We build control cabinets and plug small relays into rail sockets, often in long rows. We need our own plug-in relay with four changeover contacts and 14 blades.

1. Volume is 1,000,000 a year. It is a cheap product, so cost decides between solutions that meet the rest.
2. It switches four separate circuits, break before make, each 3 A at 240 V AC or 28 V DC, for 100,000 operations at full load.
3. The coil runs on 220 to 240 V, 50 and 60 Hz. Even when hot, it pulls in at 176 V and holds without chatter. It has let go by 66 V. Held at 240 V, it takes at most 2 VA.
4. It fits our 14-way socket. Blades are 2.6 wide, 0.5 thick and 6.4 long, thin along the body's length, with a soldering eye of 1.2 x 2.6. Three rows of four stand at 4.4 pitch: normally closed, then normally open 4.1 behind, then common 6.3 behind that. The coil pair is another 6.35 behind, 13.2 apart. The underside sits flat on the socket.
5. Above the socket it stays within 24 mm wide, 31 mm long and 39 mm high, and weighs at most 40 g.
6. Relays stand side by side at -25 to +55 °C, with every contact loaded.
7. For a minute, coil to contacts stands 1,500 V and open contacts stand 1,000 V.
8. Above the socket it is closed to IP40. Structural plastics are rated V-0.
9. A red lamp shows that the coil is fed, and the electrician can see inside whether the relay has switched.
10. It is swapped dead, by hand and without tools. It survives a 50 N pull on its body and is never repaired.

# The design

## What the socket and the mains ask

The socket fixes the blades, so the work is to fit a mains magnet and four contact sets above them. The hard cases are a hot coil at 176 V, 60 Hz, which must still close the relay, and 3 A on every pole in a packed row at 55 °C.

The columns leave only 4.4 - 2.6 = 1.8 mm between blades of different poles. Each pole therefore has to stay in its own column.

## Getting common current past the normally open row

A moving contact must stand between the normally closed (NC) and normally open (NO) posts, but its common blade is behind both.

| Choice | Alternative | What settles it |
|---|---|---|
| Leaves hang from the armature, fed by flexible leads | Fixed straps from the common blades, moved by a pusher | A 0.5 strap on edge between two NO blades leaves (1.8 - 0.5) / 2 = 0.65 mm to each |
| Coil lies along the body | Coil stands upright | An upright core of 15.9 on a 1.5 yoke puts the armature at least 13 mm above the present contacts; eight posts grow, or a bent arm or pusher has to reach down to them |
| Shaded AC magnet | Rectifier and DC coil | One blanked copper ring replaces four mains-rated diodes and their joints |
| Armature rocks on the yoke's edge | Hinge pin | The edge needs no pin or bores and keeps the magnetic gap at the hinge small |

The price of the first choice is four soldered leads, 32 or 37 mm long between joints. They are fine-stranded copper in silicone and lie in free loops beside the coil.

## Travel and force at the contacts

The contacts are 18.5 mm below the hinge and the core's axis is 9.9 mm below it. A swing of 2.6° moves the contact level by 18.5 x sin 2.6° = 0.84 mm. About 0.23 releases the NC leaf's bend, 0.37 crosses the open gap and 0.25 bends the leaf against NO. The contact breaks before it makes.

Each phosphor bronze leaf is 2.6 x 0.23 and free over 11.5 mm. Its rate is 3 x 110,000 x 0.00264 / 11.5³ = 0.57 N/mm, so 0.25 mm gives 0.14 N on NO. The return spring pulls 2.9 N at 3.3 mm above the hinge: 2.9 x 3.3 / 18.5 / 4 = 0.13 N on each NC contact.

Copper rivets with 0.35 fine-silver facings make the contacts. The posts are bent at final setting to trim the gap.

## A magnet that must not hum

Closed, the magnet holds about 2.9 x 3.3 + 4 x 0.14 x 18.5 = 20 N mm. An AC pull falls twice a cycle, so a copper ring encloses five sixths of the divided pole face and delays its flux. By estimate the pull then dips to 26 N mm at 176 V, 60 Hz with a hot coil. That is a small margin. It depends on the core being staked with its pole level with the hinge edge, within about 0.01 mm.

Pull-in is tighter. Where NC opens, I estimate a mean of 8 N mm and peaks of 15, against 10 needed. The light armature has to close on a peak. Whether a peak lasts long enough isn't shown: the armature's motion through a half cycle has to be worked out before release. If it stalls, the winding needs fewer turns, within the 2 VA, the heat allowed and release by 66 V.

The armature lies directly on the pole. Its nickel plating must be electroless with high phosphorus, which is non-magnetic, to keep a small residual gap for release. A thicker shim would weaken the shading.

The winding has 11.0 x 3.0 = 33 mm² of room. In it, 23,500 turns of 0.03 wire fill half with bare copper. The mean turn is 32 mm, so resistance is 753 m x 0.0172 / 0.00071 mm² = about 18 kilohm.

## Keeping mains, contacts and iron apart

The iron floats, so plastic and air gaps separate it from both circuits. A shield covers the armature's front and hoods the spring hook. Fins part the leaves, and a barrier parts the posts. The lamp holder carries its bare leads down outside the yoke.

In a packed row at 55 °C and 240 V, I estimate 105 °C at the shield and 10 K more at 10% overvoltage. The hot mouldings are therefore PBT. Only the cooler arc barrier is PA6.

## Pieces for a million a year

| Pieces | Material | Process and what it asks |
|---|---|---|
| Cover | clear PC V0 | Injection moulding; 1.15 wall, 0.5° draft, slides for two windows |
| Base, bobbin, shield, lamp holder | PBT-GF30 V0 | Injection moulding; open pockets, cored thick places |
| Carrier | PBT-GF30 V0 | Moulded round four leaves still joined as a comb |
| Arc barrier | PA6 V0 | Injection moulding |
| 8 contact and 6 solder terminals | brass C260, silver plated | Stamping from 0.5 strip |
| Leaves | phosphor bronze | Stamping; 1.0 inside bend radius |
| Yoke, armature | steel DC01, nickel plated | Stamping, then magnetic anneal |
| Core | steel C10C, nickel plated | Cold heading with a struck slot, then anneal |
| Shading ring | copper ETP | Stamping as one closed turn |
| Contacts and facings | copper ETP, fine silver | Cold heading together |
| Coil pins | brass C260, tinned | Wire bending |
| Winding and wrap | enamelled copper, tape | Machine winding |
| Return spring | stainless 304 | Spring coiling |

Bought parts are a two-way 3 mm LED, a 560 kilohm resistor, lead wire and one M2.5 x 6 screw. Its head is sunk 0.5 above the socket face.

## Closing it in a workable order

1. Rivet the fixed contacts into their posts. Press all terminals into the base down to their shoulders and stake them from below.
2. Fit the pins to the bobbin, wind and tape it. Stake the core through bobbin and yoke, fit the ring, then screw this magnet to the base.
3. Rivet the moving contacts into the leaves, mould the carrier on these and solder the flexible leads while the comb is open. Stake carrier, shield and armature together.
4. Lower the leaves between the posts and swing the armature onto its edge.
5. Clip on the lamp set, hook on the spring and solder the coil terminals. Lay each flexible lead into its fork from above and solder it.
6. Set gap and force, test, add the arc barrier and snap on the cover.

## Check against the brief

| Need | Verdict |
|---|---|
| 1 Volume, cost | Processes suit the volume; not costed |
| 2 Four circuits, 3 A | Break before make: met, about 0.37 mm gap. Load and 100,000 operations: to be tested |
| 3 Pull-in, hold, release | Pull-in: not shown, a mean of 8 N mm against 10; the closing motion must be calculated, then tested. Hold and release: to be tested. At 66 V the estimated mean pull is 14 N mm against 20 |
| 3 At most 2 VA | Estimated 1.4 VA at 240 V with lamp; to be tested |
| 4 Socket | Met: blades and rows as given, underside clear |
| 5 Size, mass | Met: 21.5 x 27.8 x 35.1 mm, 33 g |
| 6 Heat in a row, cold | To be tested, at -25 °C too; the ratings of the LED and the wire's enamel must cover the heat found |
| 7 Insulation | To be tested; the inner common terminals end about 2.2 mm below the coil's tape |
| 8 IP40, V-0 | Met: the rim rests on the flange, gaps round the base are 0.4 at most, walls stand behind the windows, V-0 grades |
| 9 Lamp, visible contacts | Lamp: met, a red LED under a clear cover. Switching: missed in a packed row, where the barrier hides the contacts from the front and the next relay hides the outer poles. Before release, a flag moved by the armature, which the model still lacks, must show this through the cover's clear top. The armature's upper end, 5.0 above the hinge, moves only 5.0 x sin 2.6° = 0.23 mm, so a lever has to enlarge this. Its ratio, play and friction have to be worked out, and the relay must still pull in at 176 V with it |
| 10 Hand swap, 50 N | No tools: met. Each window sill sees 25 x 4.6 / 8 / 0.376 = 38 MPa as a beam with fixed ends, loaded at its middle; whether the snaps stay on is to be tested |

The weak spots stay open. Pull-in isn't shown, quiet holding has little margin, and both need a test of every relay at 176 V. The flexible leads have no clip, because a clip would shorten the flexing length and load the armature; solder must not wick under their insulation. The outer leads run very close to the cover's smooth wall, so the 100,000 operations must also prove their insulation against rubbing and the strands of all four leads against fatigue.

design.py (build123d, millimetres) builds the pieces and their assembly, and ends with product, the parts list, where each made piece names the folder of its shop programs. Its other words: bodies: what moves as one, the first standing still; joins: how the copies of a body hold; joints: a tree, each at 0 in the pose drawn; stops: copies that meet at the end of a range; followers: pushed along until they touch; springs: their two ends; order: each copy with the way it comes from, and how far; show: about six seconds of the product at work; stands: false if it is held, hung or bolted down; flexes: a piece that bends as the hinge; part_of: the larger machine; in_place: wound, tied or threaded where it sits; yearly: how many are made in a year; spec: the ratings, loads, sizes and flows of such a product; turn: leaves its place by turning; tools: tool points with their payload; harnesses: wires and cables with their ends, holds and runs, cut to length. Part 1 of 2:

FILE: design.py
"""Plug-in relay, four changeover contacts, 14 blades. The yoke is at the rear (-y), the contacts are at the front (+y)."""
from math import cos, radians, sin, sqrt, tan

from build123d import *


# Plug face: relay 14 blade
BLADE_W, BLADE_T, BLADE_L, PITCH = 2.6, 0.5, 6.4, 4.4
POLES = [(i - 1.5) * PITCH for i in range(4)]
GAPS = [-PITCH, 0, PITCH]
NC_Y = 9.75
NO_Y = NC_Y - 4.1
COMMON_Y = NO_Y - 6.3
COIL_Y = COMMON_Y - 6.35
POSTS = [(x, y) for y in (NC_Y, NO_Y) for x in POLES]
TAGS = [(x, COMMON_Y) for x in POLES] + [(POLES[0], COIL_Y), (POLES[-1], COIL_Y)]
EYE_W, EYE_L, EYE_Z = 1.2, 2.6, 2.2
POST_TOP, TAG_TOP = 17.0, 15.0
FORK_W, FORK_Z = 1.0, 14.1  # a lead's strands drop into the fork of a tag, so nothing is threaded under the coil
SHOULDER_W, SHOULDER_Z, GRIP_Z = 3.2, 10.2, 7.4  # each blade is pressed down to its shoulders and staked under the base

# Base and cover
DRAFT, TIGHT, CLOSE, PLAY, ROOM = 0.5, 0.04, 0.05, 0.1, 0.3
FLANGE_W, FLANGE_L, FLANGE_T = 21.0, 27.0, 1.1
RIM_Z, DECK_Z, STEP_Z, TOP_Z = 7.8, 11.4, 13.0, 41.5
STEP_Y, GROOVE_Y, GROOVE_W, GROOVE_Z = -9.3, (NC_Y + NO_Y) / 2, 1.0, 9.8
CELL_W, CELL_Z, RIB_Z, SCREEN_T, SCREEN_L, SCREEN_Z = 3.6, 9.0, 12.1, 0.9, 7.0, 14.3
SCREW_Y, SCREW_D, SCREW_L, SCREW_HEAD, COLLAR_H = -6.3, 2.5, 6, 5.0, 1.0
COVER_W, COVER_L = 21.5, 27.5
WALL = 1.15  # thick enough to fill
PLUG_W, PLUG_L = COVER_W - 2 * (WALL + PLAY), COVER_L - 2 * (WALL + PLAY)
WINDOW_W, WINDOW_H, WINDOW_Z, SILL, LUG_W, LUG_OUT = 4.6, 2.3, 9.2, 0.15, 4.0, 0.55
LUG_Z = WINDOW_Z + 2 * PLAY
PANEL_W, PANEL_TOP, PANEL_OUT, GUSSET = 7.4, 29.4, 0.3, 2.0
FIELD_W, FIELD_L, FIELD_Z = 18.4, 24.4, TOP_Z - 0.1
GATE_Y, GATE_D, DIMPLE_D = -9.5, 1.2, 2.8

# Yoke
YOKE_T, YOKE_R, YOKE_Y, YOKE_TOP, HINGE_Y = 1.5, 0.75, -12.1, 33.7, 5.3
BEND = YOKE_R + YOKE_T
BEND_FLAT = radians(90) * (YOKE_R + 0.38 * YOKE_T)
PLATE_X, PLATE_TOP, LEG_X, EAR_X, EAR_Y, EAR_L = 7.3, 29.4, 6.7, 8.5, 2.2, 1.0
NOTCH_X, NOTCH_Z, NOTCH_H = 6.1, 19.8, 2.6
FOOT_X0, FOOT_X1, FOOT_Z, ARCH_Z = 5.75, 7.9, 10.7, 14.8
TAB_W, TAB_Z = 6.2, 12.0
TAB_END = SCREW_Y + TAB_W / 2
HOOK_Y, HOOK_W, HOOK_NECK, HOOK_UP = -5.5, 2.1, 1.5, 3.3  # both hooks of the spring; its loops drop over their heads
LANCE_Y, SPRING_Z = HOOK_Y - BEND, YOKE_TOP + HOOK_UP

# Coil: sizes along its axis count from the yoke's inner face
CORE_Z, TAIL_D, STAKE_D, STAKE_H = 23.8, 5.0, 5.4, 0.3
CORE_D, POLE_D, POLE_H, RING_W, RING_T = 5.5, 7.0, 2.0, 2.0, 1.2
SLOT_AT, SLOT_W, SLOT_DEEP = 1.2, 2.5, RING_T + ROOM
CORE_L = HINGE_Y - YOKE_Y - YOKE_T
SHANK_L = CORE_L - POLE_H
BOBBIN_L, CHEEK_T, REAR_T, CHEEK_H, FRONT_W, REAR_W = SHANK_L - PLAY, 0.8, 2.0, 15.0, 15.4, 17.0
TUBE_D, FLUTE_R, WINDING_D, WRAP_D, WINDING_L = 7.2, 1.6, 13.2, 13.4, BOBBIN_L - REAR_T - CHEEK_T
KEY_Y, CHANNEL_Y, CHANNEL_W, CHANNEL_DEEP = CORE_Z - NOTCH_Z, 2.4, 0.5, 0.6  # the wire's ends lie in channels of the rear cheek
PIN_D, PIN_R, PIN_IN, PIN_LEG, PIN_ANGLE, PIN_AT = 0.6, 0.8, 3.5, 7.4, 23, 1.15
PIN_X = POLES[-1] + (BLADE_W + PIN_D) / 2
PIN_SEATS = [Pos(x, YOKE_Y + YOKE_T + PIN_AT, NOTCH_Z) * Rot(PIN_ANGLE, 0, a) for x, a in ((-PIN_X, 180), (PIN_X, 0))]
COIL = Pos(0, YOKE_Y + YOKE_T, CORE_Z) * Rot(-90, 0, 0)

# Contacts: copper rivets with silver facings; the heads leave a gap of 0.37, and bending the posts sets it
CONTACT_Z, CONTACT_D, CROWN, FACING_H, FIXED_H, MOVING_H = 15.2, 2.4, 0.15, 0.35, 0.7, 0.8
RIVET_HOLE, RIVET_D, RIVET_H = 1.5, 2.0, 0.35
FIXED_SEATS = [Pos(x, y, CONTACT_Z) * Rot(90 if y == NC_Y else -90, 0, 0) * Pos(0, 0, BLADE_T / 2) for x, y in POSTS]

# Armature and what it carries: sizes count from the hinge edge, with the armature upright
SWING = 2.6
ROCKER = Pos(0, HINGE_Y, YOKE_TOP) * Rot(SWING, 0, 0)
ARMATURE_T, ARMATURE_X, ARMATURE_L, ARMATURE_TOP = 1.2, 8.2, 13.2, 2.2
NECK_X, NECK_H = LEG_X - PLAY, YOKE_T + 2 * PLAY  # room to rock between the yoke's ears
SHIELD_T, SHIELD_X, SHIELD_L, SHIELD_TOP = 0.7, 8.9, 14.1, 3.0
HOOD_X, HOOD_Y, HOOD_Z, HOOD_TOP, HOOD_T = 2.0, 2.2, 1.3, 5.2, 0.7  # the room for the spring's loop
HOOD_R = 0.3  # inside; the inner leads pass round the hood's front corners
BAR_X, BAR_Z, BAR_H, FIN_T, FIN_H, FIN_Y = 8.5, -5.2, 3.8, 0.8, 5.0, 6.4  # in a knock the fins meet the cover before the armature leaves the ears
STUD_X, STUD_D, STUD_HOLE, STUD_HEAD, STUD_H, ANCHOR_D = 5.5, 1.6, 1.8, 2.4, 0.5, 1.5
STUDS = [(-STUD_X, BAR_Z), (STUD_X, BAR_Z)]
LEAF_W, LEAF_T, LEAF_R, LEAF_TIP, LEAF_CORNER = 2.6, 0.23, 1.0, 1.7, 0.6
KNEE_Z, KNEE_ANGLE, TAIL_Z, TAIL_L, TAIL_ANGLE = -8.3, 8, 0.8, 3.2, 22
LEAD_HOLE, LEAD_AT = 1.0, 2.0  # the lead's strands pass through the tail
NC_FLEX, NO_FLEX = 1.3, 1.4  # degrees that the fixed contacts bend a leaf: 0.23 mm, 0.13 N and 0.25 mm, 0.14 N
CONTACT_Y = NC_Y - BLADE_T / 2 - FIXED_H - MOVING_H - LEAF_T / 2
CONTACT_AT = (ROCKER.inverse() * Pos(0, CONTACT_Y, CONTACT_Z)).position
CONTACT_SEAT = Pos(CONTACT_AT) * Rot(-90 - KNEE_ANGLE, 0, 0)
LEAF_Y = CONTACT_AT.Y + (KNEE_Z - CONTACT_AT.Z) * tan(radians(KNEE_ANGLE))
LEAF_LINE = [
    (CONTACT_AT.Y - LEAF_TIP * sin(radians(KNEE_ANGLE)), CONTACT_AT.Z - LEAF_TIP * cos(radians(KNEE_ANGLE))),
    (LEAF_Y, KNEE_Z),
    (LEAF_Y, TAIL_Z),
    (LEAF_Y + TAIL_L * sin(radians(TAIL_ANGLE)), TAIL_Z + TAIL_L * cos(radians(TAIL_ANGLE))),
]
LEAD_SEAT = Pos(0, LEAF_Y, TAIL_Z) * Rot(90 - TAIL_ANGLE, 0, 0) * Pos(0, LEAD_AT, 0)

# Return spring: each loop goes round a hook's neck and ends LOOP behind it
SPRING_D, SPRING_WIRE, LOOP = 3.6, 0.4, 0.6
SPRING_FROM = Vector(0, HOOK_Y - YOKE_T - LOOP, SPRING_Z)
SPRING_TO = Vector(0, (ROCKER * Pos(0, ARMATURE_T + LOOP, HOOK_UP)).position.Y, SPRING_Z)
SPRING_L = (SPRING_TO - SPRING_FROM).length

# Arc barrier
BARRIER_X, BARRIER_Y, BARRIER_Z, BARRIER_T = 9.2, 11.8, 12.6, 0.7
BARRIER_REAR, TENON_L = NO_Y - BLADE_T, 2.0

# Lamp: heights count from the top of the yoke
HOLDER_X, HOLDER_REAR, HOLDER_FRONT, HOLDER_T, HOLDER_CHAMFER = 8.5, -11.0, -4.6, 0.8, 1.5
FLOOR_H, WALL_H, CORNER_H, SKIRT_H, CORNER_X, CORNER_Y, BAY_X, BAY_Y = 1.2, 3.8, 6.0, 3.2, 5.8, -9.1, 2.2, -9.3
RECESS_W, RECESS_H, RECESS_END = 3.4, 0.35, HOOK_Y - YOKE_T - 0.15
SKIRT_Y, CLIP_X, CLIP_L, CLIP_ROOT, CLIP_TOP = -6.2, HOLDER_X - 0.8, 1.1, 3.4, 4.4
BARB_X, BARB_Z, CLIP_BEVEL = LEG_X - 0.3, -YOKE_T - CLOSE, 0.6
WIRE_D, WIRE_R, WIRE_X, WIRE_Z = 0.5, 0.5, 8.3, 0.95
WIRE_Y, LINK_Y, LINK_Z, LAP = COIL_Y - (BLADE_T + WIRE_D) / 2, -10.75, 3.0, 3.0
LED_D, LED_H, LED_FLANGE, LED_PINS = 3.0, 2.9, 3.8, 2.54
LED_AT = Vector(-5.7, WIRE_Y, WIRE_Z + WIRE_R + 2)  # its leads run straight for 2 before they bend
RESISTOR_D, RESISTOR_L, RESISTOR_X = 1.9, 3.4, 2.8

STANDING = (Align.CENTER, Align.CENTER, Align.MIN)


def mirrored(half):
    """The corners of a whole outline from those of its right half."""
    return half + [(-u, v, r) for u, v, r in reversed(half)]


def outline(corners):
    """A face from corners (u, v, radius)."""
    with BuildSketch() as face:
        Polygon(*[(u, v) for u, v, _ in corners], align=None)
        for u, v, r in corners:
            if r:
                fillet(face.vertices().sort_by_distance((u, v, 0))[0], r)
    return face.sketch


def level(z):
    return Plane.XY.offset(z)


def across(y):
    """The upright plane at y, with x and z as its axes; it faces the rear."""
    return Plane.XZ.offset(-y)


def span(u0, u1, v0, v1, mode=Mode.ADD):
    """Puts a rectangle into the open sketch, by its edges."""
    with Locations(((u0 + u1) / 2, (v0 + v1) / 2)):
        Rectangle(abs(u1 - u0), abs(v1 - v0), mode=mode)


def pair(u0, u1, v0, v1, mode=Mode.ADD):
    """The same on both sides of the middle."""
    span(u0, u1, v0, v1, mode)
    span(-u0, -u1, v0, v1, mode)


def cover_room():
    x, y = COVER_W / 2 - WALL, COVER_L / 2 - WALL
    with BuildPart() as room:
        with BuildSketch(level(RIM_Z)):  # gussets fill the rear corners
            add(outline(mirrored([(x - GUSSET, -y, 0), (x, GUSSET - y, 0), (x, y, 0)])))
        extrude(amount=FIELD_Z - WALL - RIM_Z, taper=DRAFT)
        fillet([e for e in room.edges() if e.center().Z > RIM_Z + 1], 0.35)
        with BuildSketch(level(RIM_Z)):  # they end just above the base
            span(-x, x, -y, GUSSET + 1 - y)
        extrude(amount=STEP_Z + 2 * PLAY - RIM_Z, taper=DRAFT)
        with BuildSketch(level(RIM_Z)):  # groove behind the panel, for the core's tail
            span(0.6 - PANEL_W / 2, PANEL_W / 2 - 0.6, -y - PANEL_OUT, 0)
        extrude(amount=PANEL_TOP - 0.8 - RIM_Z, taper=DRAFT)
        with BuildSketch(Plane.XZ):  # ramps under the windows ride over the lugs
            Polygon((x, RIM_Z), (x, WINDOW_Z), (x - SILL, WINDOW_Z), align=None)
            mirror(about=Plane.YZ)
        extrude(amount=LUG_W / 2, both=True, mode=Mode.SUBTRACT)
        with BuildSketch(level(POST_TOP + 2 * PLAY)):  # two ribs on the front wall keep the arc barrier down
            pair((PITCH - 1) / 2, (PITCH + 1) / 2, BARRIER_Y - BARRIER_T / 2, COVER_L)
        extrude(amount=TOP_Z - POST_TOP, taper=-DRAFT, mode=Mode.SUBTRACT)
    return room.part


def make_cover():
    with BuildPart() as cover:
        with BuildSketch(level(RIM_Z)):
            RectangleRounded(COVER_W, COVER_L, 0.7)
        extrude(amount=TOP_Z - RIM_Z, taper=DRAFT)
        fillet(cover.edges().group_by(Axis.Z)[-1], 0.3)
        with BuildSketch(level(RIM_Z)):  # raised panel on the rear wall
            span(-PANEL_W / 2, PANEL_W / 2, -COVER_L / 2 - PANEL_OUT, 0)
        extrude(amount=PANEL_TOP - RIM_Z, taper=DRAFT)
        add(cover_room(), mode=Mode.SUBTRACT)
        with Locations((0, 0, WINDOW_Z)):
            Box(2 * COVER_W, WINDOW_W, WINDOW_H, align=STANDING, mode=Mode.SUBTRACT)
        with BuildSketch(level(FIELD_Z)):  # sunk field for the print
            RectangleRounded(FIELD_W, FIELD_L, 0.3)
        extrude(amount=WALL, mode=Mode.SUBTRACT)
        with BuildSketch(level(FIELD_Z)):  # dimple round the gate
            with Locations((0, GATE_Y)):
                Circle(DIMPLE_D / 2)
                Circle(GATE_D / 2, mode=Mode.SUBTRACT)
        extrude(amount=-0.15, mode=Mode.SUBTRACT)
    return cover.part


def base_hollows():
    reach = {NC_Y: (1.6, 1.8), NO_Y: (2.7, 1.6), COMMON_Y: (1.8, 2.7), COIL_Y: (2.7, 2.7)}
    with BuildPart() as hollows:
        with BuildSketch(level(BLADE_L)) as cells:  # a cell round each blade, one under the step, and the screw's well
            for x, y in POSTS + TAGS:
                span(x - CELL_W / 2, x + CELL_W / 2, y - reach[y][0], y + reach[y][1])
            span(-PITCH, PITCH, -11.4, -10.2)
            fillet(cells.vertices(), 0.3)
            with Locations((0, SCREW_Y)):
                Circle(SCREW_HEAD / 2 + ROOM)
        extrude(amount=CELL_Z - BLADE_L, taper=1)
        with BuildSketch(level(GRIP_Z)):  # the cells are shallow at the blades, which gives each a long grip
            span(-FLANGE_W, FLANGE_W, NO_Y - 1, FLANGE_L)
            span(-FLANGE_W, FLANGE_W, COMMON_Y - 2, COMMON_Y + 1)
            pair(PITCH, FLANGE_W, COIL_Y - 1, COIL_Y + 1)
        extrude(amount=CELL_Z, mode=Mode.SUBTRACT)
        with BuildSketch(level(BLADE_L)):  # the flange is notched under each lug
            pair(PLUG_W / 2 - ROOM, COVER_W / 2, -WINDOW_W / 2, WINDOW_W / 2)
        extrude(amount=LUG_Z - BLADE_L, taper=3)
    return hollows.part


def make_base():
    with BuildPart() as base:
        with BuildSketch(level(RIM_Z)):  # flange
            RectangleRounded(FLANGE_W, FLANGE_L, 0.6)
        extrude(amount=-FLANGE_T)
        with BuildSketch(level(BLADE_L)):  # the face that sits on the socket
            RectangleRounded(PLUG_W - 0.6, PLUG_L, 0.6)
        extrude(amount=RIM_Z - BLADE_L)
        with BuildSketch(level(RIM_Z)):
            RectangleRounded(PLUG_W, PLUG_L, 0.5)
        extrude(amount=STEP_Z - RIM_Z, taper=DRAFT)
        with BuildSketch(level(DECK_Z)):  # the deck lies lower than the yoke's seat
            span(-FLANGE_W, FLANGE_W, STEP_Y, FLANGE_L)
            pair(PLUG_W / 2 - SCREEN_T, FLANGE_W, -SCREEN_L / 2, SCREEN_L / 2, Mode.SUBTRACT)  # walls close the cover's windows
        extrude(amount=STEP_Z, mode=Mode.SUBTRACT)
        with BuildSketch(level(DECK_Z)):  # a wall parts the yoke's tab from the terminals
            span(-TAB_W / 2 - SCREEN_T, TAB_W / 2 + SCREEN_T, YOKE_Y + BEND, TAB_END + SCREEN_T)
        extrude(amount=SCREEN_Z - DECK_Z)
        with BuildSketch(level(DECK_Z)):  # ribs between the poles
            for x in GAPS:
                span(x - FIN_T / 2, x + FIN_T / 2, TAB_END + 0.5, BARRIER_Y + FIN_T / 2)
        extrude(amount=RIB_Z - DECK_Z)
        with BuildSketch(Plane.YZ):  # bed of the tab: it holds the yoke sideways, and cradles its bend so that it can't slip back
            rear, front, top = YOKE_Y - CLOSE, TAB_END + CLOSE, TAB_Z + 2 * BEND
            add(outline([(rear, TAB_Z, BEND), (front, TAB_Z, 0), (front, top, 0), (rear, top, 0)]))
        extrude(amount=TAB_W / 2 + CLOSE, both=True, mode=Mode.SUBTRACT)
        with BuildSketch(level(FOOT_Z - ROOM)):  # recesses of the yoke's feet, whose front walls square it
            pair(FOOT_X0 - ROOM / 2, FOOT_X1 + ROOM / 2, -FLANGE_L, YOKE_Y + YOKE_T)
        extrude(amount=STEP_Z, mode=Mode.SUBTRACT)
        with BuildSketch(level(GROOVE_Z)):  # creepage groove between the posts, crossed by the barrier's mortises
            with Locations((0, GROOVE_Y)):
                Rectangle(FLANGE_W, GROOVE_W)
                with GridLocations(PITCH, 0, len(GAPS), 1):
                    Rectangle(BARRIER_T + 2 * CLOSE, TENON_L + 2 * PLAY)
        extrude(amount=STEP_Z, mode=Mode.SUBTRACT)
        with BuildSketch(Plane.XZ):  # lugs for the cover, with a ramp on top
            x = PLUG_W / 2
            add(outline(mirrored([(x + LUG_OUT, LUG_Z, 0), (x + LUG_OUT, LUG_Z + 0.6, 0), (x - PLAY, DECK_Z - PLAY, 0)])))
        extrude(amount=LUG_W / 2, both=True)
        add(base_hollows(), mode=Mode.SUBTRACT)
        with BuildSketch():
            with Locations(*POSTS, *TAGS):
                Rectangle(BLADE_W, BLADE_T - TIGHT)
            with Locations((0, SCREW_Y)):
                Circle(SCREW_D / 2 + ROOM)
        extrude(amount=STEP_Z, mode=Mode.SUBTRACT)
        with BuildPart(mode=Mode.PRIVATE) as seat:  # of a blade's shoulders, with a lead-in
            with Locations((0, 0, SHOULDER_Z)):
                Box(SHOULDER_W + PLAY, BLADE_T - TIGHT, DECK_Z - SHOULDER_Z, align=STANDING)
            with BuildSketch(level(DECK_Z - ROOM)):
                Rectangle(SHOULDER_W + PLAY, BLADE_T - TIGHT)
            extrude(amount=ROOM, taper=-20)
        with Locations(*POSTS, *TAGS):
            add(seat.part, mode=Mode.SUBTRACT)
    return base.part


def terminal_corners(*top):
    x, out = BLADE_W / 2, SHOULDER_W / 2
    return mirrored([(x, 0, 1.25), (x, SHOULDER_Z, 0), (out, SHOULDER_Z, 0), (out, SHOULDER_Z + 0.8, 0.2), (x, DECK_Z - PLAY, 0), *top])


POST_CORNERS, POST_HOLES = terminal_corners((BLADE_W / 2, POST_TOP, 0.8)), [(RIVET_HOLE, CONTACT_Z)]
TAG_CORNERS = terminal_corners((BLADE_W / 2, TAG_TOP, 0.35), (FORK_W / 2, TAG_TOP, 0.35), (FORK_W / 2, FORK_Z, 0.35))


def terminal(corners, holes, staked):
    with BuildPart() as part:
        with BuildSketch(Plane.XZ):
            add(outline(corners))
            with Locations((0, EYE_Z)):
                SlotOverall(EYE_L, EYE_W, rotation=90, mode=Mode.SUBTRACT)
            for d, z in holes:
                with Locations((0, z)):
                    Circle(d / 2, mode=Mode.SUBTRACT)
        extrude(amount=BLADE_T / 2, both=True)
        if staked:  # one stroke from below spreads both edges against the base
            x, z = BLADE_W / 2, GRIP_Z - 0.4
            for mode, corners in [(Mode.ADD, [(x, z), (x + 0.3, GRIP_Z), (x, GRIP_Z)]), (Mode.SUBTRACT, [(x, z), (x - 0.2, z), (x, BLADE_L)])]:
                with BuildSketch(Plane.XZ):
                    Polygon(*corners, align=None)
                    mirror(about=Plane.YZ)
                extrude(amount=BLADE_T / 2, both=True, mode=mode)
    return part.part


def make_contact_terminal(staked=True):
    return terminal(POST_CORNERS, POST_HOLES, staked)


def make_solder_terminal(staked=True):
    return terminal(TAG_CORNERS, [], staked)


def make_contact_facing():
    rim = (CONTACT_D / 2, FACING_H - CROWN)
    with BuildPart() as facing:
        with BuildSketch(Plane.XZ):
            with BuildLine():
                Polyline(rim, (CONTACT_D / 2, 0), (0, 0), (0, FACING_H))
                TangentArc((0, FACING_H), rim, tangent=(1, 0))
            make_face()
        revolve(axis=Axis.Z)
    return facing.part


def make_fixed_contact():
    with BuildPart() as contact:
        Cylinder(CONTACT_D / 2, FIXED_H - FACING_H, align=STANDING)
        with Locations((0, 0, -BLADE_T)):
            Cylinder(RIVET_HOLE / 2, BLADE_T, align=STANDING)
        with Locations((0, 0, -BLADE_T - RIVET_H)):
            Cylinder(RIVET_D / 2, RIVET_H, align=STANDING)
        fillet(contact.edges().group_by(Axis.Z)[0], 0.2)
    return contact.part


def make_moving_contact():
    with BuildPart() as contact:
        Cylinder(RIVET_HOLE / 2, LEAF_T)
        with Locations((0, 0, LEAF_T / 2)):
            Cylinder(CONTACT_D / 2, MOVING_H - FACING_H, align=STANDING)
        mirror(about=Plane.XY)
    return contact.part


def hook_half(z, r):
    """A hook for the spring, with its neck at z. Corners are (x, z, radius)."""
    return [(HOOK_W / 2, z - 1.1, r), (HOOK_NECK / 2, z - 0.4, r), (HOOK_NECK / 2, z + 0.4, r), (HOOK_W / 2, z + 0.7, r), (HOOK_W / 2, z + 1.7, r)]


# Right halves of the yoke's flat faces: rear plate and hook (x, z); top leg, screw tab and the window that the hook leaves (x, y)
PLATE_HALF = [
    (TAB_W / 2, TAB_Z + BEND, 0), (TAB_W / 2, ARCH_Z, 0.5), (FOOT_X0, ARCH_Z, 1.4),
    (FOOT_X0, FOOT_Z, 0.3), (FOOT_X1, FOOT_Z, 0.3), (FOOT_X1, STEP_Z - 0.7, 0.4), (PLATE_X, STEP_Z, 0.4),
    (PLATE_X, NOTCH_Z - NOTCH_H / 2 - 0.4, 0.4), (NOTCH_X, NOTCH_Z - NOTCH_H / 2, 0.4),
    (NOTCH_X, NOTCH_Z + NOTCH_H / 2, 0.4), (PLATE_X, NOTCH_Z + NOTCH_H / 2 + 0.4, 0.4),
    (PLATE_X, PLATE_TOP, 0.5), (LEG_X, PLATE_TOP + 0.8, 0.5), (LEG_X, YOKE_TOP - BEND, 0),
]
HOOK_HALF = [(HOOK_W / 2, YOKE_TOP + YOKE_R, 0), *hook_half(SPRING_Z, 0)]
LEG_HALF = [
    (LEG_X, YOKE_Y + BEND, 0), (LEG_X, EAR_Y - 0.6, 0.5), (EAR_X, EAR_Y, 0.5),
    (EAR_X, HINGE_Y + EAR_L, 0.6), (LEG_X, HINGE_Y + EAR_L, 0.3), (LEG_X, HINGE_Y, 0),
]
TAB_HALF = [(TAB_W / 2, YOKE_Y + BEND, 0), (TAB_W / 2, TAB_END, 1.5)]
LANCE_HALF = [(HOOK_W / 2, LANCE_Y, 0), *hook_half(LANCE_Y + BEND_FLAT + HOOK_UP - YOKE_R, 0)]


def make_yoke():
    with BuildPart() as yoke:
        with BuildSketch(across(YOKE_Y)):
            add(outline(mirrored(PLATE_HALF)))
            with Locations((0, CORE_Z)):
                Circle(TAIL_D / 2, mode=Mode.SUBTRACT)
        extrude(amount=-YOKE_T)
        with BuildSketch(level(YOKE_TOP)):
            add(outline(mirrored(LEG_HALF)))
            add(outline(mirrored(LANCE_HALF)), mode=Mode.SUBTRACT)
        extrude(amount=-YOKE_T)
        with BuildSketch(level(TAB_Z)):
            add(outline(mirrored(TAB_HALF)))
        extrude(amount=YOKE_T)
        with Locations((0, SCREW_Y, TAB_Z)):  # collar, tapped for the base screw
            Cylinder((SCREW_D + YOKE_T) / 2, YOKE_T + COLLAR_H, align=STANDING)
            Cylinder(SCREW_D / 2, YOKE_T + COLLAR_H, align=STANDING, mode=Mode.SUBTRACT)
        with BuildSketch(across(HOOK_Y)):
            add(outline(mirrored(HOOK_HALF)))
        extrude(amount=YOKE_T)
        for centre, quarter, width in [  # the three bends
            ((YOKE_Y + BEND, YOKE_TOP - BEND), 90, 2 * LEG_X),
            ((YOKE_Y + BEND, TAB_Z + BEND), 180, TAB_W),
            ((LANCE_Y, YOKE_TOP + YOKE_R), 270, HOOK_W),
        ]:
            with BuildSketch(Plane.YZ):
                with Locations(Location(centre, quarter)):
                    Circle(BEND)
                    Circle(YOKE_R, mode=Mode.SUBTRACT)
                    Rectangle(BEND, BEND, align=Align.MIN, mode=Mode.INTERSECT)
            extrude(amount=width / 2, both=True)
    return yoke.part


def make_core():
    end = -YOKE_T - STAKE_H
    with BuildPart() as core:
        for d, z, length in [(STAKE_D, end, STAKE_H), (TAIL_D, -YOKE_T, YOKE_T), (CORE_D, 0, SHANK_L), (POLE_D, SHANK_L, POLE_H)]:
            with Locations((0, 0, z)):
                Cylinder(d / 2, length, align=STANDING)
        with Locations((0, SLOT_AT, CORE_L - SLOT_DEEP)):  # slot of the shading ring
            Box(2 * POLE_D, SLOT_W, SLOT_DEEP, align=STANDING, mode=Mode.SUBTRACT)
        with BuildSketch(level(CORE_L - ROOM)):  # its edges are peened over the ring, below the pole face
            with Locations((0, SLOT_AT)):
                with GridLocations(0, SLOT_W, 1, 2):
                    Rectangle(2.0, 2 * ROOM)
        extrude(amount=ROOM - PLAY)
        with BuildSketch(level(end)):  # four marks of the staking punch
            with PolarLocations(TAIL_D / 2, 4):
                Trapezoid(2.2, 1.0, 60, rotation=90)
        extrude(amount=STAKE_H / 2, mode=Mode.SUBTRACT)
    return core.part


def make_shading_ring():
    with BuildPart() as ring:  # one closed turn round the large upper part of the pole face
        with BuildSketch() as turn:
            Circle(POLE_D / 2 + RING_W)
            span(-POLE_D, POLE_D, SLOT_AT + (SLOT_W - PLAY) / 2, POLE_D, Mode.SUBTRACT)
            fillet(turn.vertices().group_by(Axis.Y)[-1], 0.6)
        extrude(amount=RING_T)
        with BuildSketch():
            Circle(POLE_D / 2 + PLAY)
            span(-POLE_D, POLE_D, SLOT_AT - (SLOT_W - PLAY) / 2, POLE_D, Mode.SUBTRACT)
        extrude(amount=RING_T, mode=Mode.SUBTRACT)
    return ring.part


def bobbin_hollows(r=REAR_W):
    """The room for the wire out to r, with draft on the cheeks, and the ways of its ends to the pins."""
    z0, z1, lean = REAR_T, BOBBIN_L - CHEEK_T, (r - TUBE_D / 2) * tan(radians(DRAFT))
    mouth, foot = PIN_X - PIN_R - PLAY, sqrt((TUBE_D / 2) ** 2 - CHANNEL_Y**2) + CLOSE
    with BuildPart() as hollows:
        with BuildSketch(Plane.XZ):
            Polygon((TUBE_D / 2, z0), (r, z0 - lean), (r, z1 + lean), (TUBE_D / 2, z1), align=None)
        revolve(axis=Axis.Z)
        with BuildSketch(level(z0 - CHANNEL_DEEP)):  # channels keep both ends away from the layers
            pair(foot, mouth, CHANNEL_Y, CHANNEL_Y + CHANNEL_W)
        extrude(amount=2 * CHANNEL_DEEP)
        with BuildSketch(level(CHEEK_T)):  # recesses for the pins; a thin wall screens them from the yoke
            pair(mouth, r, CHANNEL_Y, CHEEK_H)
        extrude(amount=z0)
        with Locations((-PIN_X, KEY_Y, PIN_AT), (PIN_X, KEY_Y, PIN_AT)):  # square holes: a round pin beds into the four flats without bursting them
            Box(2 * PIN_IN, PIN_D - TIGHT, PIN_D - TIGHT)
    return hollows.part


def make_bobbin():
    x, y = REAR_W / 2, CHEEK_H / 2
    with BuildPart() as bobbin:
        with BuildSketch():  # the rear cheek's upper corners clear the lamp holder
            add(outline(mirrored([(x - 2.8, -y, 1.0), (x, 2.8 - y, 1.0), (x, y, 1.0)])))
        extrude(amount=BOBBIN_L / 2)
        with BuildSketch(level(BOBBIN_L / 2)):
            RectangleRounded(FRONT_W, CHEEK_H, 2.0)
        extrude(amount=BOBBIN_L / 2)
        add(bobbin_hollows(), mode=Mode.SUBTRACT)
        with BuildSketch() as keys:  # they lie in the yoke's notches
            h = (NOTCH_H - ROOM) / 2
            pair(NOTCH_X + ROOM, PLATE_X + ROOM, KEY_Y - h, KEY_Y + h)
            fillet(keys.vertices(), 0.4)
        extrude(amount=0.2 - YOKE_T)
        with BuildSketch():  # the bore is fluted, and its six lands are pressed on the core
            Circle((CORE_D - TIGHT) / 2)
            with PolarLocations(CORE_D / 2 + PLAY - FLUTE_R, 6):
                Circle(FLUTE_R)
        extrude(amount=BOBBIN_L, mode=Mode.SUBTRACT)
        with Locations((0, 0, BOBBIN_L - ROOM)):
            Cone(CORE_D / 2 - PLAY, CORE_D / 2 + 0.2, ROOM, align=STANDING, mode=Mode.SUBTRACT)
    return bobbin.part


def wire(points, d=WIRE_D, radius=WIRE_R):
    with BuildPart() as part:
        with BuildLine() as path:
            FilletPolyline(*points, radius=radius)
        with BuildSketch(Plane(points[0], z_dir=Vector(points[1]) - Vector(points[0]))):
            Circle(d / 2)
        sweep(path=path.line)
    return part.part


def make_coil_pin():
    """The wire's end is wound on below its knee and soldered. After winding, its leg is turned out of the cheek's plane to a coil terminal."""
    return wire([(-PIN_IN, 0, 0), (0, 0, 0), (0, 0, -PIN_LEG)], PIN_D, PIN_R)


def sleeve(outer, inner, length):
    with BuildPart() as part:
        with BuildSketch():
            Circle(outer / 2)
            Circle(inner / 2, mode=Mode.SUBTRACT)
        extrude(amount=length)
    return part.part


def make_winding():
    return sleeve(WINDING_D, TUBE_D, WINDING_L)


def make_coil_wrap():
    return sleeve(WRAP_D, WINDING_D, WINDING_L)


def make_return_spring():
    return sleeve(SPRING_D, SPRING_D - 2 * SPRING_WIRE, SPRING_L)


ARMATURE_CORNERS = mirrored([
    (ARMATURE_X - 1.5, -ARMATURE_L, 0.6), (ARMATURE_X, 1 - ARMATURE_L, 0.6),
    (ARMATURE_X, -NECK_H, 0.3), (NECK_X, -NECK_H, 0), (NECK_X, 0, 0), (ARMATURE_X, 0, 0.3),  # it hangs on the yoke's ear by this notch
    (ARMATURE_X, ARMATURE_TOP, 0.6), *hook_half(HOOK_UP, 0.3),
])


def make_armature():
    with BuildPart() as armature:
        with BuildSketch(Plane.XZ):
            add(outline(ARMATURE_CORNERS))
            with Locations(*STUDS):
                Circle(STUD_HOLE / 2, mode=Mode.SUBTRACT)
        extrude(amount=-ARMATURE_T)
    return armature.part


def make_shield():
    """It insulates the leaves from the armature and the spring."""
    with BuildPart() as shield:
        with BuildSketch(across(ARMATURE_T)) as plate:
            add(outline(mirrored([(SHIELD_X, -SHIELD_L, 1.2), (SHIELD_X, SHIELD_TOP, 1.6)])))
            with Locations(*STUDS):
                Circle(STUD_HOLE / 2, mode=Mode.SUBTRACT)
        extrude(amount=-SHIELD_T)
        for top, deep in [(-YOKE_T - 0.5, ARMATURE_T / 2), (1 - ARMATURE_L, ARMATURE_T - PLAY)]:  # lips beside the armature and under it
            with BuildSketch(across(ARMATURE_T)):
                add(plate.sketch_local)
                add(offset(outline(ARMATURE_CORNERS), PLAY, mode=Mode.PRIVATE), mode=Mode.SUBTRACT)
                span(-COVER_W, COVER_W, top, COVER_W, Mode.SUBTRACT)
            extrude(amount=deep)
        for wall, mode in [(HOOD_T, Mode.ADD), (0, Mode.SUBTRACT)]:  # hood round the spring's hook
            with BuildSketch(level(HOOD_Z - wall)):
                add(outline(mirrored([(HOOD_X + wall, ARMATURE_T, 0), (HOOD_X + wall, HOOD_Y + wall, HOOD_R + wall)])))
            extrude(amount=HOOD_TOP - HOOD_Z + wall, mode=mode)
    return shield.part


def make_leaf():
    with BuildPart() as leaf:
        with BuildSketch(Plane.YZ):
            with BuildLine():
                FilletPolyline(*LEAF_LINE, radius=LEAF_R + LEAF_T / 2)
            trace(line_width=LEAF_T)
        extrude(amount=LEAF_W / 2, both=True)
        corners = leaf.edges().filter_by(lambda e: abs(e.length - LEAF_T) < 1e-4).sort_by(Axis.Z)
        fillet(corners[:2] + corners[-2:], LEAF_CORNER)
        with Locations(CONTACT_SEAT):
            Cylinder(RIVET_HOLE / 2, 1, mode=Mode.SUBTRACT)
        with Locations(LEAD_SEAT):
            Cylinder(LEAD_HOLE / 2, 1, mode=Mode.SUBTRACT)
        with Locations(Location((0, LEAF_Y, BAR_Z), (90, 0, 0))):  # the carrier's plastic runs through here
            Cylinder(ANCHOR_D / 2, 1, mode=Mode.SUBTRACT)
    return leaf.part


def make_carrier(staked=True):
    back = ARMATURE_T + SHIELD_T
    with BuildPart() as carrier:
        with BuildSketch(across(back)):  # a fin on each side of every leaf
            with Locations(*[(x, BAR_Z) for x in (-BAR_X, *GAPS, BAR_X)]):
                Rectangle(FIN_T, FIN_H)
        extrude(amount=back - FIN_Y)
        fillet(carrier.edges().filter_by(Axis.X).group_by(Axis.Y)[-1], 0.4)
        with BuildSketch(across(back)):
            with Locations((0, BAR_Z)):
                Rectangle(2 * BAR_X, BAR_H)
        extrude(amount=2 * (back - LEAF_Y))
        with BuildSketch(across(back)):
            with Locations(*STUDS):
                Circle(STUD_D / 2)
        extrude(amount=back if staked else back + STUD_H * (STUD_HEAD / STUD_D) ** 2)
        if staked:
            with BuildSketch(Plane.XZ):
                with Locations(*STUDS):
                    Circle(STUD_HEAD / 2)
            extrude(amount=STUD_H)
        with Locations(*[(x, 0, 0) for x in POLES]):
            add(make_leaf(), mode=Mode.SUBTRACT)
    return carrier.part


def make_arc_barrier():
    with BuildPart() as barrier:
        with BuildSketch(level(BARRIER_Z)) as fins:  # they stand on the ribs between the poles
            for x in GAPS:
                span(x - BARRIER_T / 2, x + BARRIER_T / 2, BARRIER_REAR, BARRIER_Y)
        extrude(amount=RIB_Z - BARRIER_Z)
        with BuildSketch(level(BARRIER_Z)):
            add(fins.sketch_local)
            with Locations((0, BARRIER_Y)):
                Rectangle(COVER_W, BARRIER_T)
        extrude(amount=POST_TOP - BARRIER_Z, taper=DRAFT)
        with BuildSketch(Plane.XZ):  # the front wall's ends slant
            add(outline(mirrored([(BARRIER_X, RIB_Z, 0), (BARRIER_X, BARRIER_Z, 0), (BARRIER_X - 0.7, POST_TOP, 0.3)])))
        extrude(amount=-COVER_L, mode=Mode.INTERSECT)
        with BuildSketch(level(RIB_Z)):  # tenons
            with Locations(*[(x, GROOVE_Y) for x in GAPS]):
                Rectangle(BARRIER_T, TENON_L)
        extrude(amount=GROOVE_Z + 2 * PLAY - RIB_Z)
    return barrier.part


def make_lamp_holder():
    """Its floor and skirts are closed wherever a lead passes the yoke."""
    x, y, c, edge = HOLDER_X, HOLDER_REAR, HOLDER_CHAMFER, BARB_X - 0.15
    plan = outline(mirrored([(x - c, y, 0), (x, y + c, 0), (x, SKIRT_Y, 0), (edge, SKIRT_Y, 0), (edge, HOLDER_FRONT, 0)]))
    inside = offset(plan, -HOLDER_T, kind=Kind.INTERSECTION)
    inner, outer, slot = LED_AT.X + LED_PINS / 2, LED_AT.X - LED_PINS / 2, (WIRE_D - TIGHT) / 2
    with BuildPart() as holder:
        with BuildSketch():  # floor, located by the yoke's hook
            add(plan)
            span(-HOOK_W / 2 - CLOSE, HOOK_W / 2 + CLOSE, RECESS_END, HOOK_Y + CLOSE, Mode.SUBTRACT)
        extrude(amount=FLOOR_H)
        with BuildSketch():  # room for the hook's root
            span(-RECESS_W / 2, RECESS_W / 2, y, RECESS_END)
        extrude(amount=RECESS_H, mode=Mode.SUBTRACT)
        with BuildSketch():  # skirts beside the yoke's leg
            pair(LEG_X + CLOSE, x, y + c, SKIRT_Y)
        extrude(amount=-SKIRT_H, taper=DRAFT)
        with BuildSketch(level(FLOOR_H)):  # the LED's block, the front walls, and the bay of the spring
            span(-edge, BAY_X + HOLDER_T, BAY_Y - HOLDER_T, HOLDER_FRONT)
            pair(0, x, SKIRT_Y - HOLDER_T, SKIRT_Y)
            span(-BAY_X, BAY_X, BAY_Y, 0, Mode.SUBTRACT)
            span(inner - slot, inner + slot, y, WIRE_Y + WIRE_D, Mode.SUBTRACT)
        extrude(amount=WALL_H - FLOOR_H)
        with BuildSketch(level(CLIP_ROOT)):  # a clip hangs from each front corner
            pair(CLIP_X, x, SKIRT_Y - HOLDER_T, HOLDER_FRONT)
        extrude(amount=CLIP_TOP - CLIP_ROOT)
        with BuildSketch(across(HOLDER_FRONT)):  # its barb lies under the leg
            add(outline([(x, CLIP_ROOT, 0), (CLIP_X, CLIP_ROOT, 0), (CLIP_X, BARB_Z, 0), (BARB_X, BARB_Z, 0), (BARB_X, BARB_Z - 0.3, 0), (LEG_X + 0.3, -SKIRT_H, 0), (x, -SKIRT_H, 0)]))
            mirror(about=Plane.YZ)
        extrude(amount=CLIP_L)
        with BuildSketch(Plane.YZ):  # its tip slants away from the inner flexible lead
            Polygon((HOLDER_FRONT, BARB_Z), (HOLDER_FRONT - CLIP_BEVEL, -SKIRT_H), (HOLDER_FRONT, -SKIRT_H), align=None)
        extrude(amount=x, both=True, mode=Mode.SUBTRACT)
        with BuildSketch(level(FLOOR_H)):  # ledge under the resistor's rear lead
            span(RESISTOR_X - 0.8, BAY_X + HOLDER_T, y, BAY_Y - HOLDER_T)
        extrude(amount=LINK_Z + WIRE_D / 2 - FLOOR_H)
        with BuildSketch(level(FLOOR_H)):  # corner posts; the left one leaves the LED in sight
            add(plan)
            add(inside, mode=Mode.SUBTRACT)
            span(-x, x, CORNER_Y, 0, Mode.SUBTRACT)
            span(c - x, CORNER_X, y, 0, Mode.SUBTRACT)
        extrude(amount=CORNER_H - FLOOR_H, taper=DRAFT)
        with Locations(LED_AT):
            Cylinder((LED_FLANGE - TIGHT) / 2, WALL_H, align=STANDING, mode=Mode.SUBTRACT)
        with BuildSketch(level(WIRE_Z - WIRE_D / 2)):  # the LED's leads are pressed into grooves of the floor
            span(-x, outer + WIRE_D, WIRE_Y - slot, WIRE_Y + slot)
            span(inner - slot, inner + slot, WIRE_Y - 1.3, WIRE_Y + WIRE_D)
        extrude(amount=FLOOR_H, mode=Mode.SUBTRACT)
        with BuildSketch():  # and both long leads into grooves of the skirts
            pair(WIRE_X - WIRE_D / 2, x, WIRE_Y - slot, WIRE_Y + slot)
        extrude(amount=SKIRT_H, both=True, mode=Mode.SUBTRACT)
    return holder.part


def long_lead(side):
    """It runs down the holder's skirt and beside the coil, and ends flat on a coil terminal, against the coil's pin."""
    x = POLES[-1] + 0.85
    return [(side * u, WIRE_Y, z - YOKE_TOP) for u, z in [(WIRE_X, CORE_Z), (x, TAG_TOP + 0.5), (x, DECK_Z + 0.8)]]


def make_led():
    """One lead goes to a coil terminal, the other along the rear to the resistor."""
    x, y, z = LED_AT
    inner, outer = x + LED_PINS / 2, x - LED_PINS / 2
    with BuildPart() as led:
        with Locations(LED_AT):
            Cylinder(LED_D / 2, LED_H, align=STANDING)
            fillet(led.edges().group_by(Axis.Z)[-1], 0.6)
            Cylinder(LED_FLANGE / 2, 0.8, align=STANDING)
        add(wire([(outer, y, z + WIRE_R), (outer, y, WIRE_Z), (-WIRE_X, y, WIRE_Z), *long_lead(-1)]))
        add(wire([(inner, y, z + WIRE_R), (inner, y, WIRE_Z - WIRE_R), (inner, LINK_Y, LINK_Z), (LAP / 2, LINK_Y, LINK_Z)]))
    return led.part


def make_resistor():
    """It lies across its corner, clear of the plastic; its rear lead laps the LED's."""
    z = LINK_Z + WIRE_D
    rear, front = Vector(RESISTOR_X, LINK_Y, z), Vector(WIRE_X, WIRE_Y, z)
    with BuildPart() as resistor:
        with Locations(Plane((rear + front) / 2, z_dir=front - rear)):
            Cylinder(RESISTOR_D / 2, RESISTOR_L)
        fillet(resistor.edges().filter_by(GeomType.CIRCLE), 0.6)
        add(wire([(-LAP / 2, LINK_Y, z), rear, front, *long_lead(1)]))
    return resistor.part


def make_base_screw():
    with BuildPart() as screw:  # ISO 7045
        Cylinder(SCREW_HEAD / 2, 2.1, align=STANDING)
        fillet(screw.edges().group_by(Axis.Z)[-1], 1.1)
        with BuildSketch(screw.faces().sort_by(Axis.Z)[-1]):
            Rectangle(2.6, 0.6)
            Rectangle(0.6, 2.6)
        extrude(amount=-1.1, mode=Mode.SUBTRACT)
        with Locations((0, 0, -SCREW_L)):
            Cylinder(SCREW_D / 2, SCREW_L, align=STANDING)
    return screw.part

if __name__ == "__main__":
    post, tag, leaf, pin = make_contact_terminal(), make_solder_terminal(), make_leaf(), make_coil_pin()
    fixed, moving, facing = make_fixed_contact(), make_moving_contact(), make_contact_facing()
    heads = [seat * Pos(0, 0, FIXED_H - FACING_H) for seat in FIXED_SEATS]
    heads += [ROCKER * Pos(x, 0, 0) * CONTACT_SEAT * Rot(a, 0, 0) * Pos(0, 0, LEAF_T / 2 + MOVING_H - FACING_H) for a in (0, 180) for x in POLES]
    assembly = Compound(children=[
        Location() * make_base(),  # Base-1
        *[Pos(x, y, 0) * post for x, y in POSTS],  # Contact terminal
        *[Pos(x, y, 0) * tag for x, y in TAGS],  # Solder terminal
        *[seat * fixed for seat in FIXED_SEATS],  # Fixed contact
        Location() * make_yoke(),  # Yoke-1
        COIL * make_core(),  # Core-1
        COIL * Pos(0, 0, CORE_L - SLOT_DEEP) * make_shading_ring(),  # Shading ring-1
        COIL * make_bobbin(),  # Bobbin-1
        *[seat * pin for seat in PIN_SEATS],  # Coil pin
        COIL * Pos(0, 0, REAR_T) * make_winding(),  # Winding-1
        COIL * Pos(0, 0, REAR_T) * make_coil_wrap(),  # Coil wrap-1
        Pos(0, SCREW_Y, CELL_Z) * Rot(180, 0, 0) * make_base_screw(),  # Base screw, thread lock-1
        ROCKER * make_armature(),  # Armature-1
        ROCKER * make_shield(),  # Shield-1
        ROCKER * make_carrier(),  # Carrier-1
        *[ROCKER * Pos(x, 0, 0) * leaf for x in POLES],  # Leaf
        *[ROCKER * Pos(x, 0, 0) * CONTACT_SEAT * moving for x in POLES],  # Moving contact
        *[head * facing for head in heads],  # Contact facing
        Pos(SPRING_FROM) * Rot(-90, 0, 0) * make_return_spring(),  # Return spring-1
        Location() * make_arc_barrier(),  # Arc barrier-1
        Pos(0, 0, YOKE_TOP) * make_lamp_holder(),  # Lamp holder-1
        Pos(0, 0, YOKE_TOP) * make_led(),  # LED-1
        Pos(0, 0, YOKE_TOP) * make_resistor(),  # Resistor-1
        Location() * make_cover(),  # Cover-1
    ])


def made(name, material, finish, **more):
    return {name: {"folder": name.lower().replace(" ", "_"), "material": material, "finish": finish, **more}}


def copies(name, count):
    return [f"{name}-{i + 1}" for i in range(count)]


def on_rocker(x, y, z):
    return tuple((ROCKER * Pos(x, y, z)).position)


# Wiring: the numbers of the blades, from -x to +x, and their currents
COMMON_BLADES, COIL_BLADES, POLE_AMPS, COIL_AMPS = (12, 11, 10, 9), (14, 13), 3, 0.0046
LEAD_WIRE, STRANDS_D = "AWG24 silicone 600 V white", 0.6  # strands of 0.05 mm
SKEIN, SKEIN_D = "1x0.005 brown enamelled wire", 0.1  # the winding's own wire, skeined sevenfold
START_L, FINISH_L, WRAP_AT = 8.5, 5, 2.5  # free lengths of its ends, and their place on a pin's leg

# Flexible leads of the right side: free length, directions out of tail and tag, and the way over the shield and down beside the coil
OUTER_LEAD = 32, (0.1, -1, 0.6), (0.3, -1, 0.4), [(6.7, 4.8, 38.2), (7.2, 1.0, 37.2), (8.0, -0.8, 34.0), (8.2, -1.6, 28.0), (8.3, -3.2, 21.0), (7.6, -3.8, 16.4)]
INNER_LEAD = 37, (1.1, -1, 0.9), (0.8, -1, 0.6), [(4.4, 5.0, 38.3), (5.6, 0.4, 38.2), (7.8, -2.4, 34.0), (7.8, -3.1, 28.0), (7.4, -5.0, 21.5), (4.6, -4.2, 16.8)]


def flexible_lead(i):
    """It is hooked through the leaf's tail and soldered on the open comb. Once the spring is on, it is laid in a free loop and soldered in the common tag's fork."""
    x, blade = POLES[i - 1], COMMON_BLADES[i - 1]
    length, tail, tag, way = OUTER_LEAD if abs(x) > PITCH else INNER_LEAD
    tail, tag, *way = [(x / abs(x) * u, v, w) for u, v, w in (tail, tag, *way)]
    hole = ROCKER * Pos(x, 0, 0) * LEAD_SEAT * Pos(0, (LEAD_HOLE - STRANDS_D) / 2, LEAF_T / 2)
    return {
        "name": f"Flexible lead {blade}", "after": "Return spring-1",
        "ends": {"tail": {"on": f"Leaf-{i}", "by": "solder", "at": tuple(hole.position), "out": tail, "after": "Carrier-1"},
                 "tag": {"on": f"Solder terminal-{i}", "by": "solder", "at": (x, COMMON_Y - BLADE_T / 2, FORK_Z + STRANDS_D / 2), "out": tag}},
        "runs": [["tail", length, *way, "tag"]],
        "wires": [[f"COM{blade}", "tail.1", "tag.1", LEAD_WIRE, POLE_AMPS]],
    }


def coil_end(i, layer_d, length):
    """The wire's start or finish runs from its layer along a channel, and in a slack bow to a pin, where it is wound on and dip-soldered"""
    side, blade = (-1, 1)[i - 1], COIL_BLADES[i - 1]
    y, z = CHANNEL_Y + SKEIN_D, REAR_T - CHANNEL_DEEP / 2
    x = sqrt((layer_d / 2) ** 2 - y**2)
    way = [(x, y, REAR_T), (x + CHANNEL_DEEP, y + SKEIN_D, z), (PIN_X - PIN_R, y + SKEIN_D, z), (PIN_X + PIN_D / 2, y + PIN_R, z)]
    layer, *way = [tuple((COIL * Pos(side * u, v, w)).position) for u, v, w in way]
    wrap = PIN_SEATS[i - 1] * Pos(PIN_D / 2, 0, -WRAP_AT)
    return {
        "name": f"Coil end {blade}", "after": "Winding-1",
        "ends": {"coil": {"on": "Winding-1", "by": "lead", "at": layer, "out": (side, -0.5, -0.2)},
                 "pin": {"on": f"Coil pin-{i}", "by": "solder", "at": tuple(wrap.position), "out": tuple(wrap.z_axis.direction)}},
        "runs": [{"via": ["coil", length, *way, "pin"], "dressed": True}],
        "cables": [{"kind": SKEIN, "d": SKEIN_D, "from": "coil", "to": "pin", "cores": [[f"COIL{blade}", "1", "1", "brown", COIL_AMPS]]}],
    }


TERMINALS = copies("Contact terminal", 8) + copies("Solder terminal", 6)
FIXED, MOVING, LEAVES, PINS = copies("Fixed contact", 8), copies("Moving contact", 4), copies("Leaf", 4), copies("Coil pin", 2)
FACINGS = copies("Contact facing", 16)
NC, NO, MOVING_NC, MOVING_NO = (FACINGS[i:i + 4] for i in range(0, 16, 4))
UP, DOWN, FRONT, REAR = [0, 0, 1], [0, 0, -1], [0, 1, 0], [0, -1, 0]

product = {
    "name": "Plug-in relay, four changeover contacts, 14 blades",
    "yearly": 1000000,
    "pieces": {
        **made("Cover", "PC V0", "clear"),
        **made("Base", "PBT-GF30 V0", "black plastic"),
        **made("Contact terminal", "brass C260", "silver", set=True),
        **made("Solder terminal", "brass C260", "silver", set=True),
        **made("Fixed contact", "copper ETP", "copper", set=True),
        **made("Moving contact", "copper ETP", "copper", set=True),
        **made("Contact facing", "fine silver", "silver"),
        **made("Yoke", "steel DC01", "nickel"),
        **made("Core", "cold-heading steel C10C", "nickel", set=True),
        **made("Armature", "steel DC01", "nickel"),
        **made("Shading ring", "copper ETP", "copper"),
        **made("Bobbin", "PBT-GF30 V0", "black plastic"),
        **made("Coil pin", "brass C260", "tin"),
        **made("Winding", "copper winding", "copper"),
        **made("Coil wrap", "insulation winding", "white plastic"),
        **made("Shield", "PBT-GF30 V0", "black plastic"),
        **made("Carrier", "PBT-GF30 V0", "black plastic", set=True),
        **made("Leaf", "phosphor bronze", "phosphor bronze", flexible=True),
        **made("Return spring", "stainless steel 304", "stainless steel"),
        **made("Arc barrier", "PA6 V0", "black plastic"),
        **made("Lamp holder", "PBT-GF30 V0", "white plastic"),
        "LED": {"bought": "LED 3 mm low profile, bright red, 2 V 0.4 mA, two chips back to back for AC, 28 mm leads, formed", "finish": "#e0282c plastic", "grams": 0.15},
        "Resistor": {"bought": "anti-surge metal glaze resistor 0204, 560 kohm 0.25 W 500 V, 28 mm leads, formed", "finish": "#1f86d0 paint", "grams": 0.15},
        "Base screw, thread lock": {"bought": f"ISO7045 M{SCREW_D}x{SCREW_L}"},
    },
    "bodies": {"frame": ["Base-1"], "rocker": ["Armature-1", "Shield-1", "Carrier-1", *LEAVES], **{f"tip {i}": list(tip) for i, tip in enumerate(zip(MOVING, MOVING_NC, MOVING_NO), 1)}},
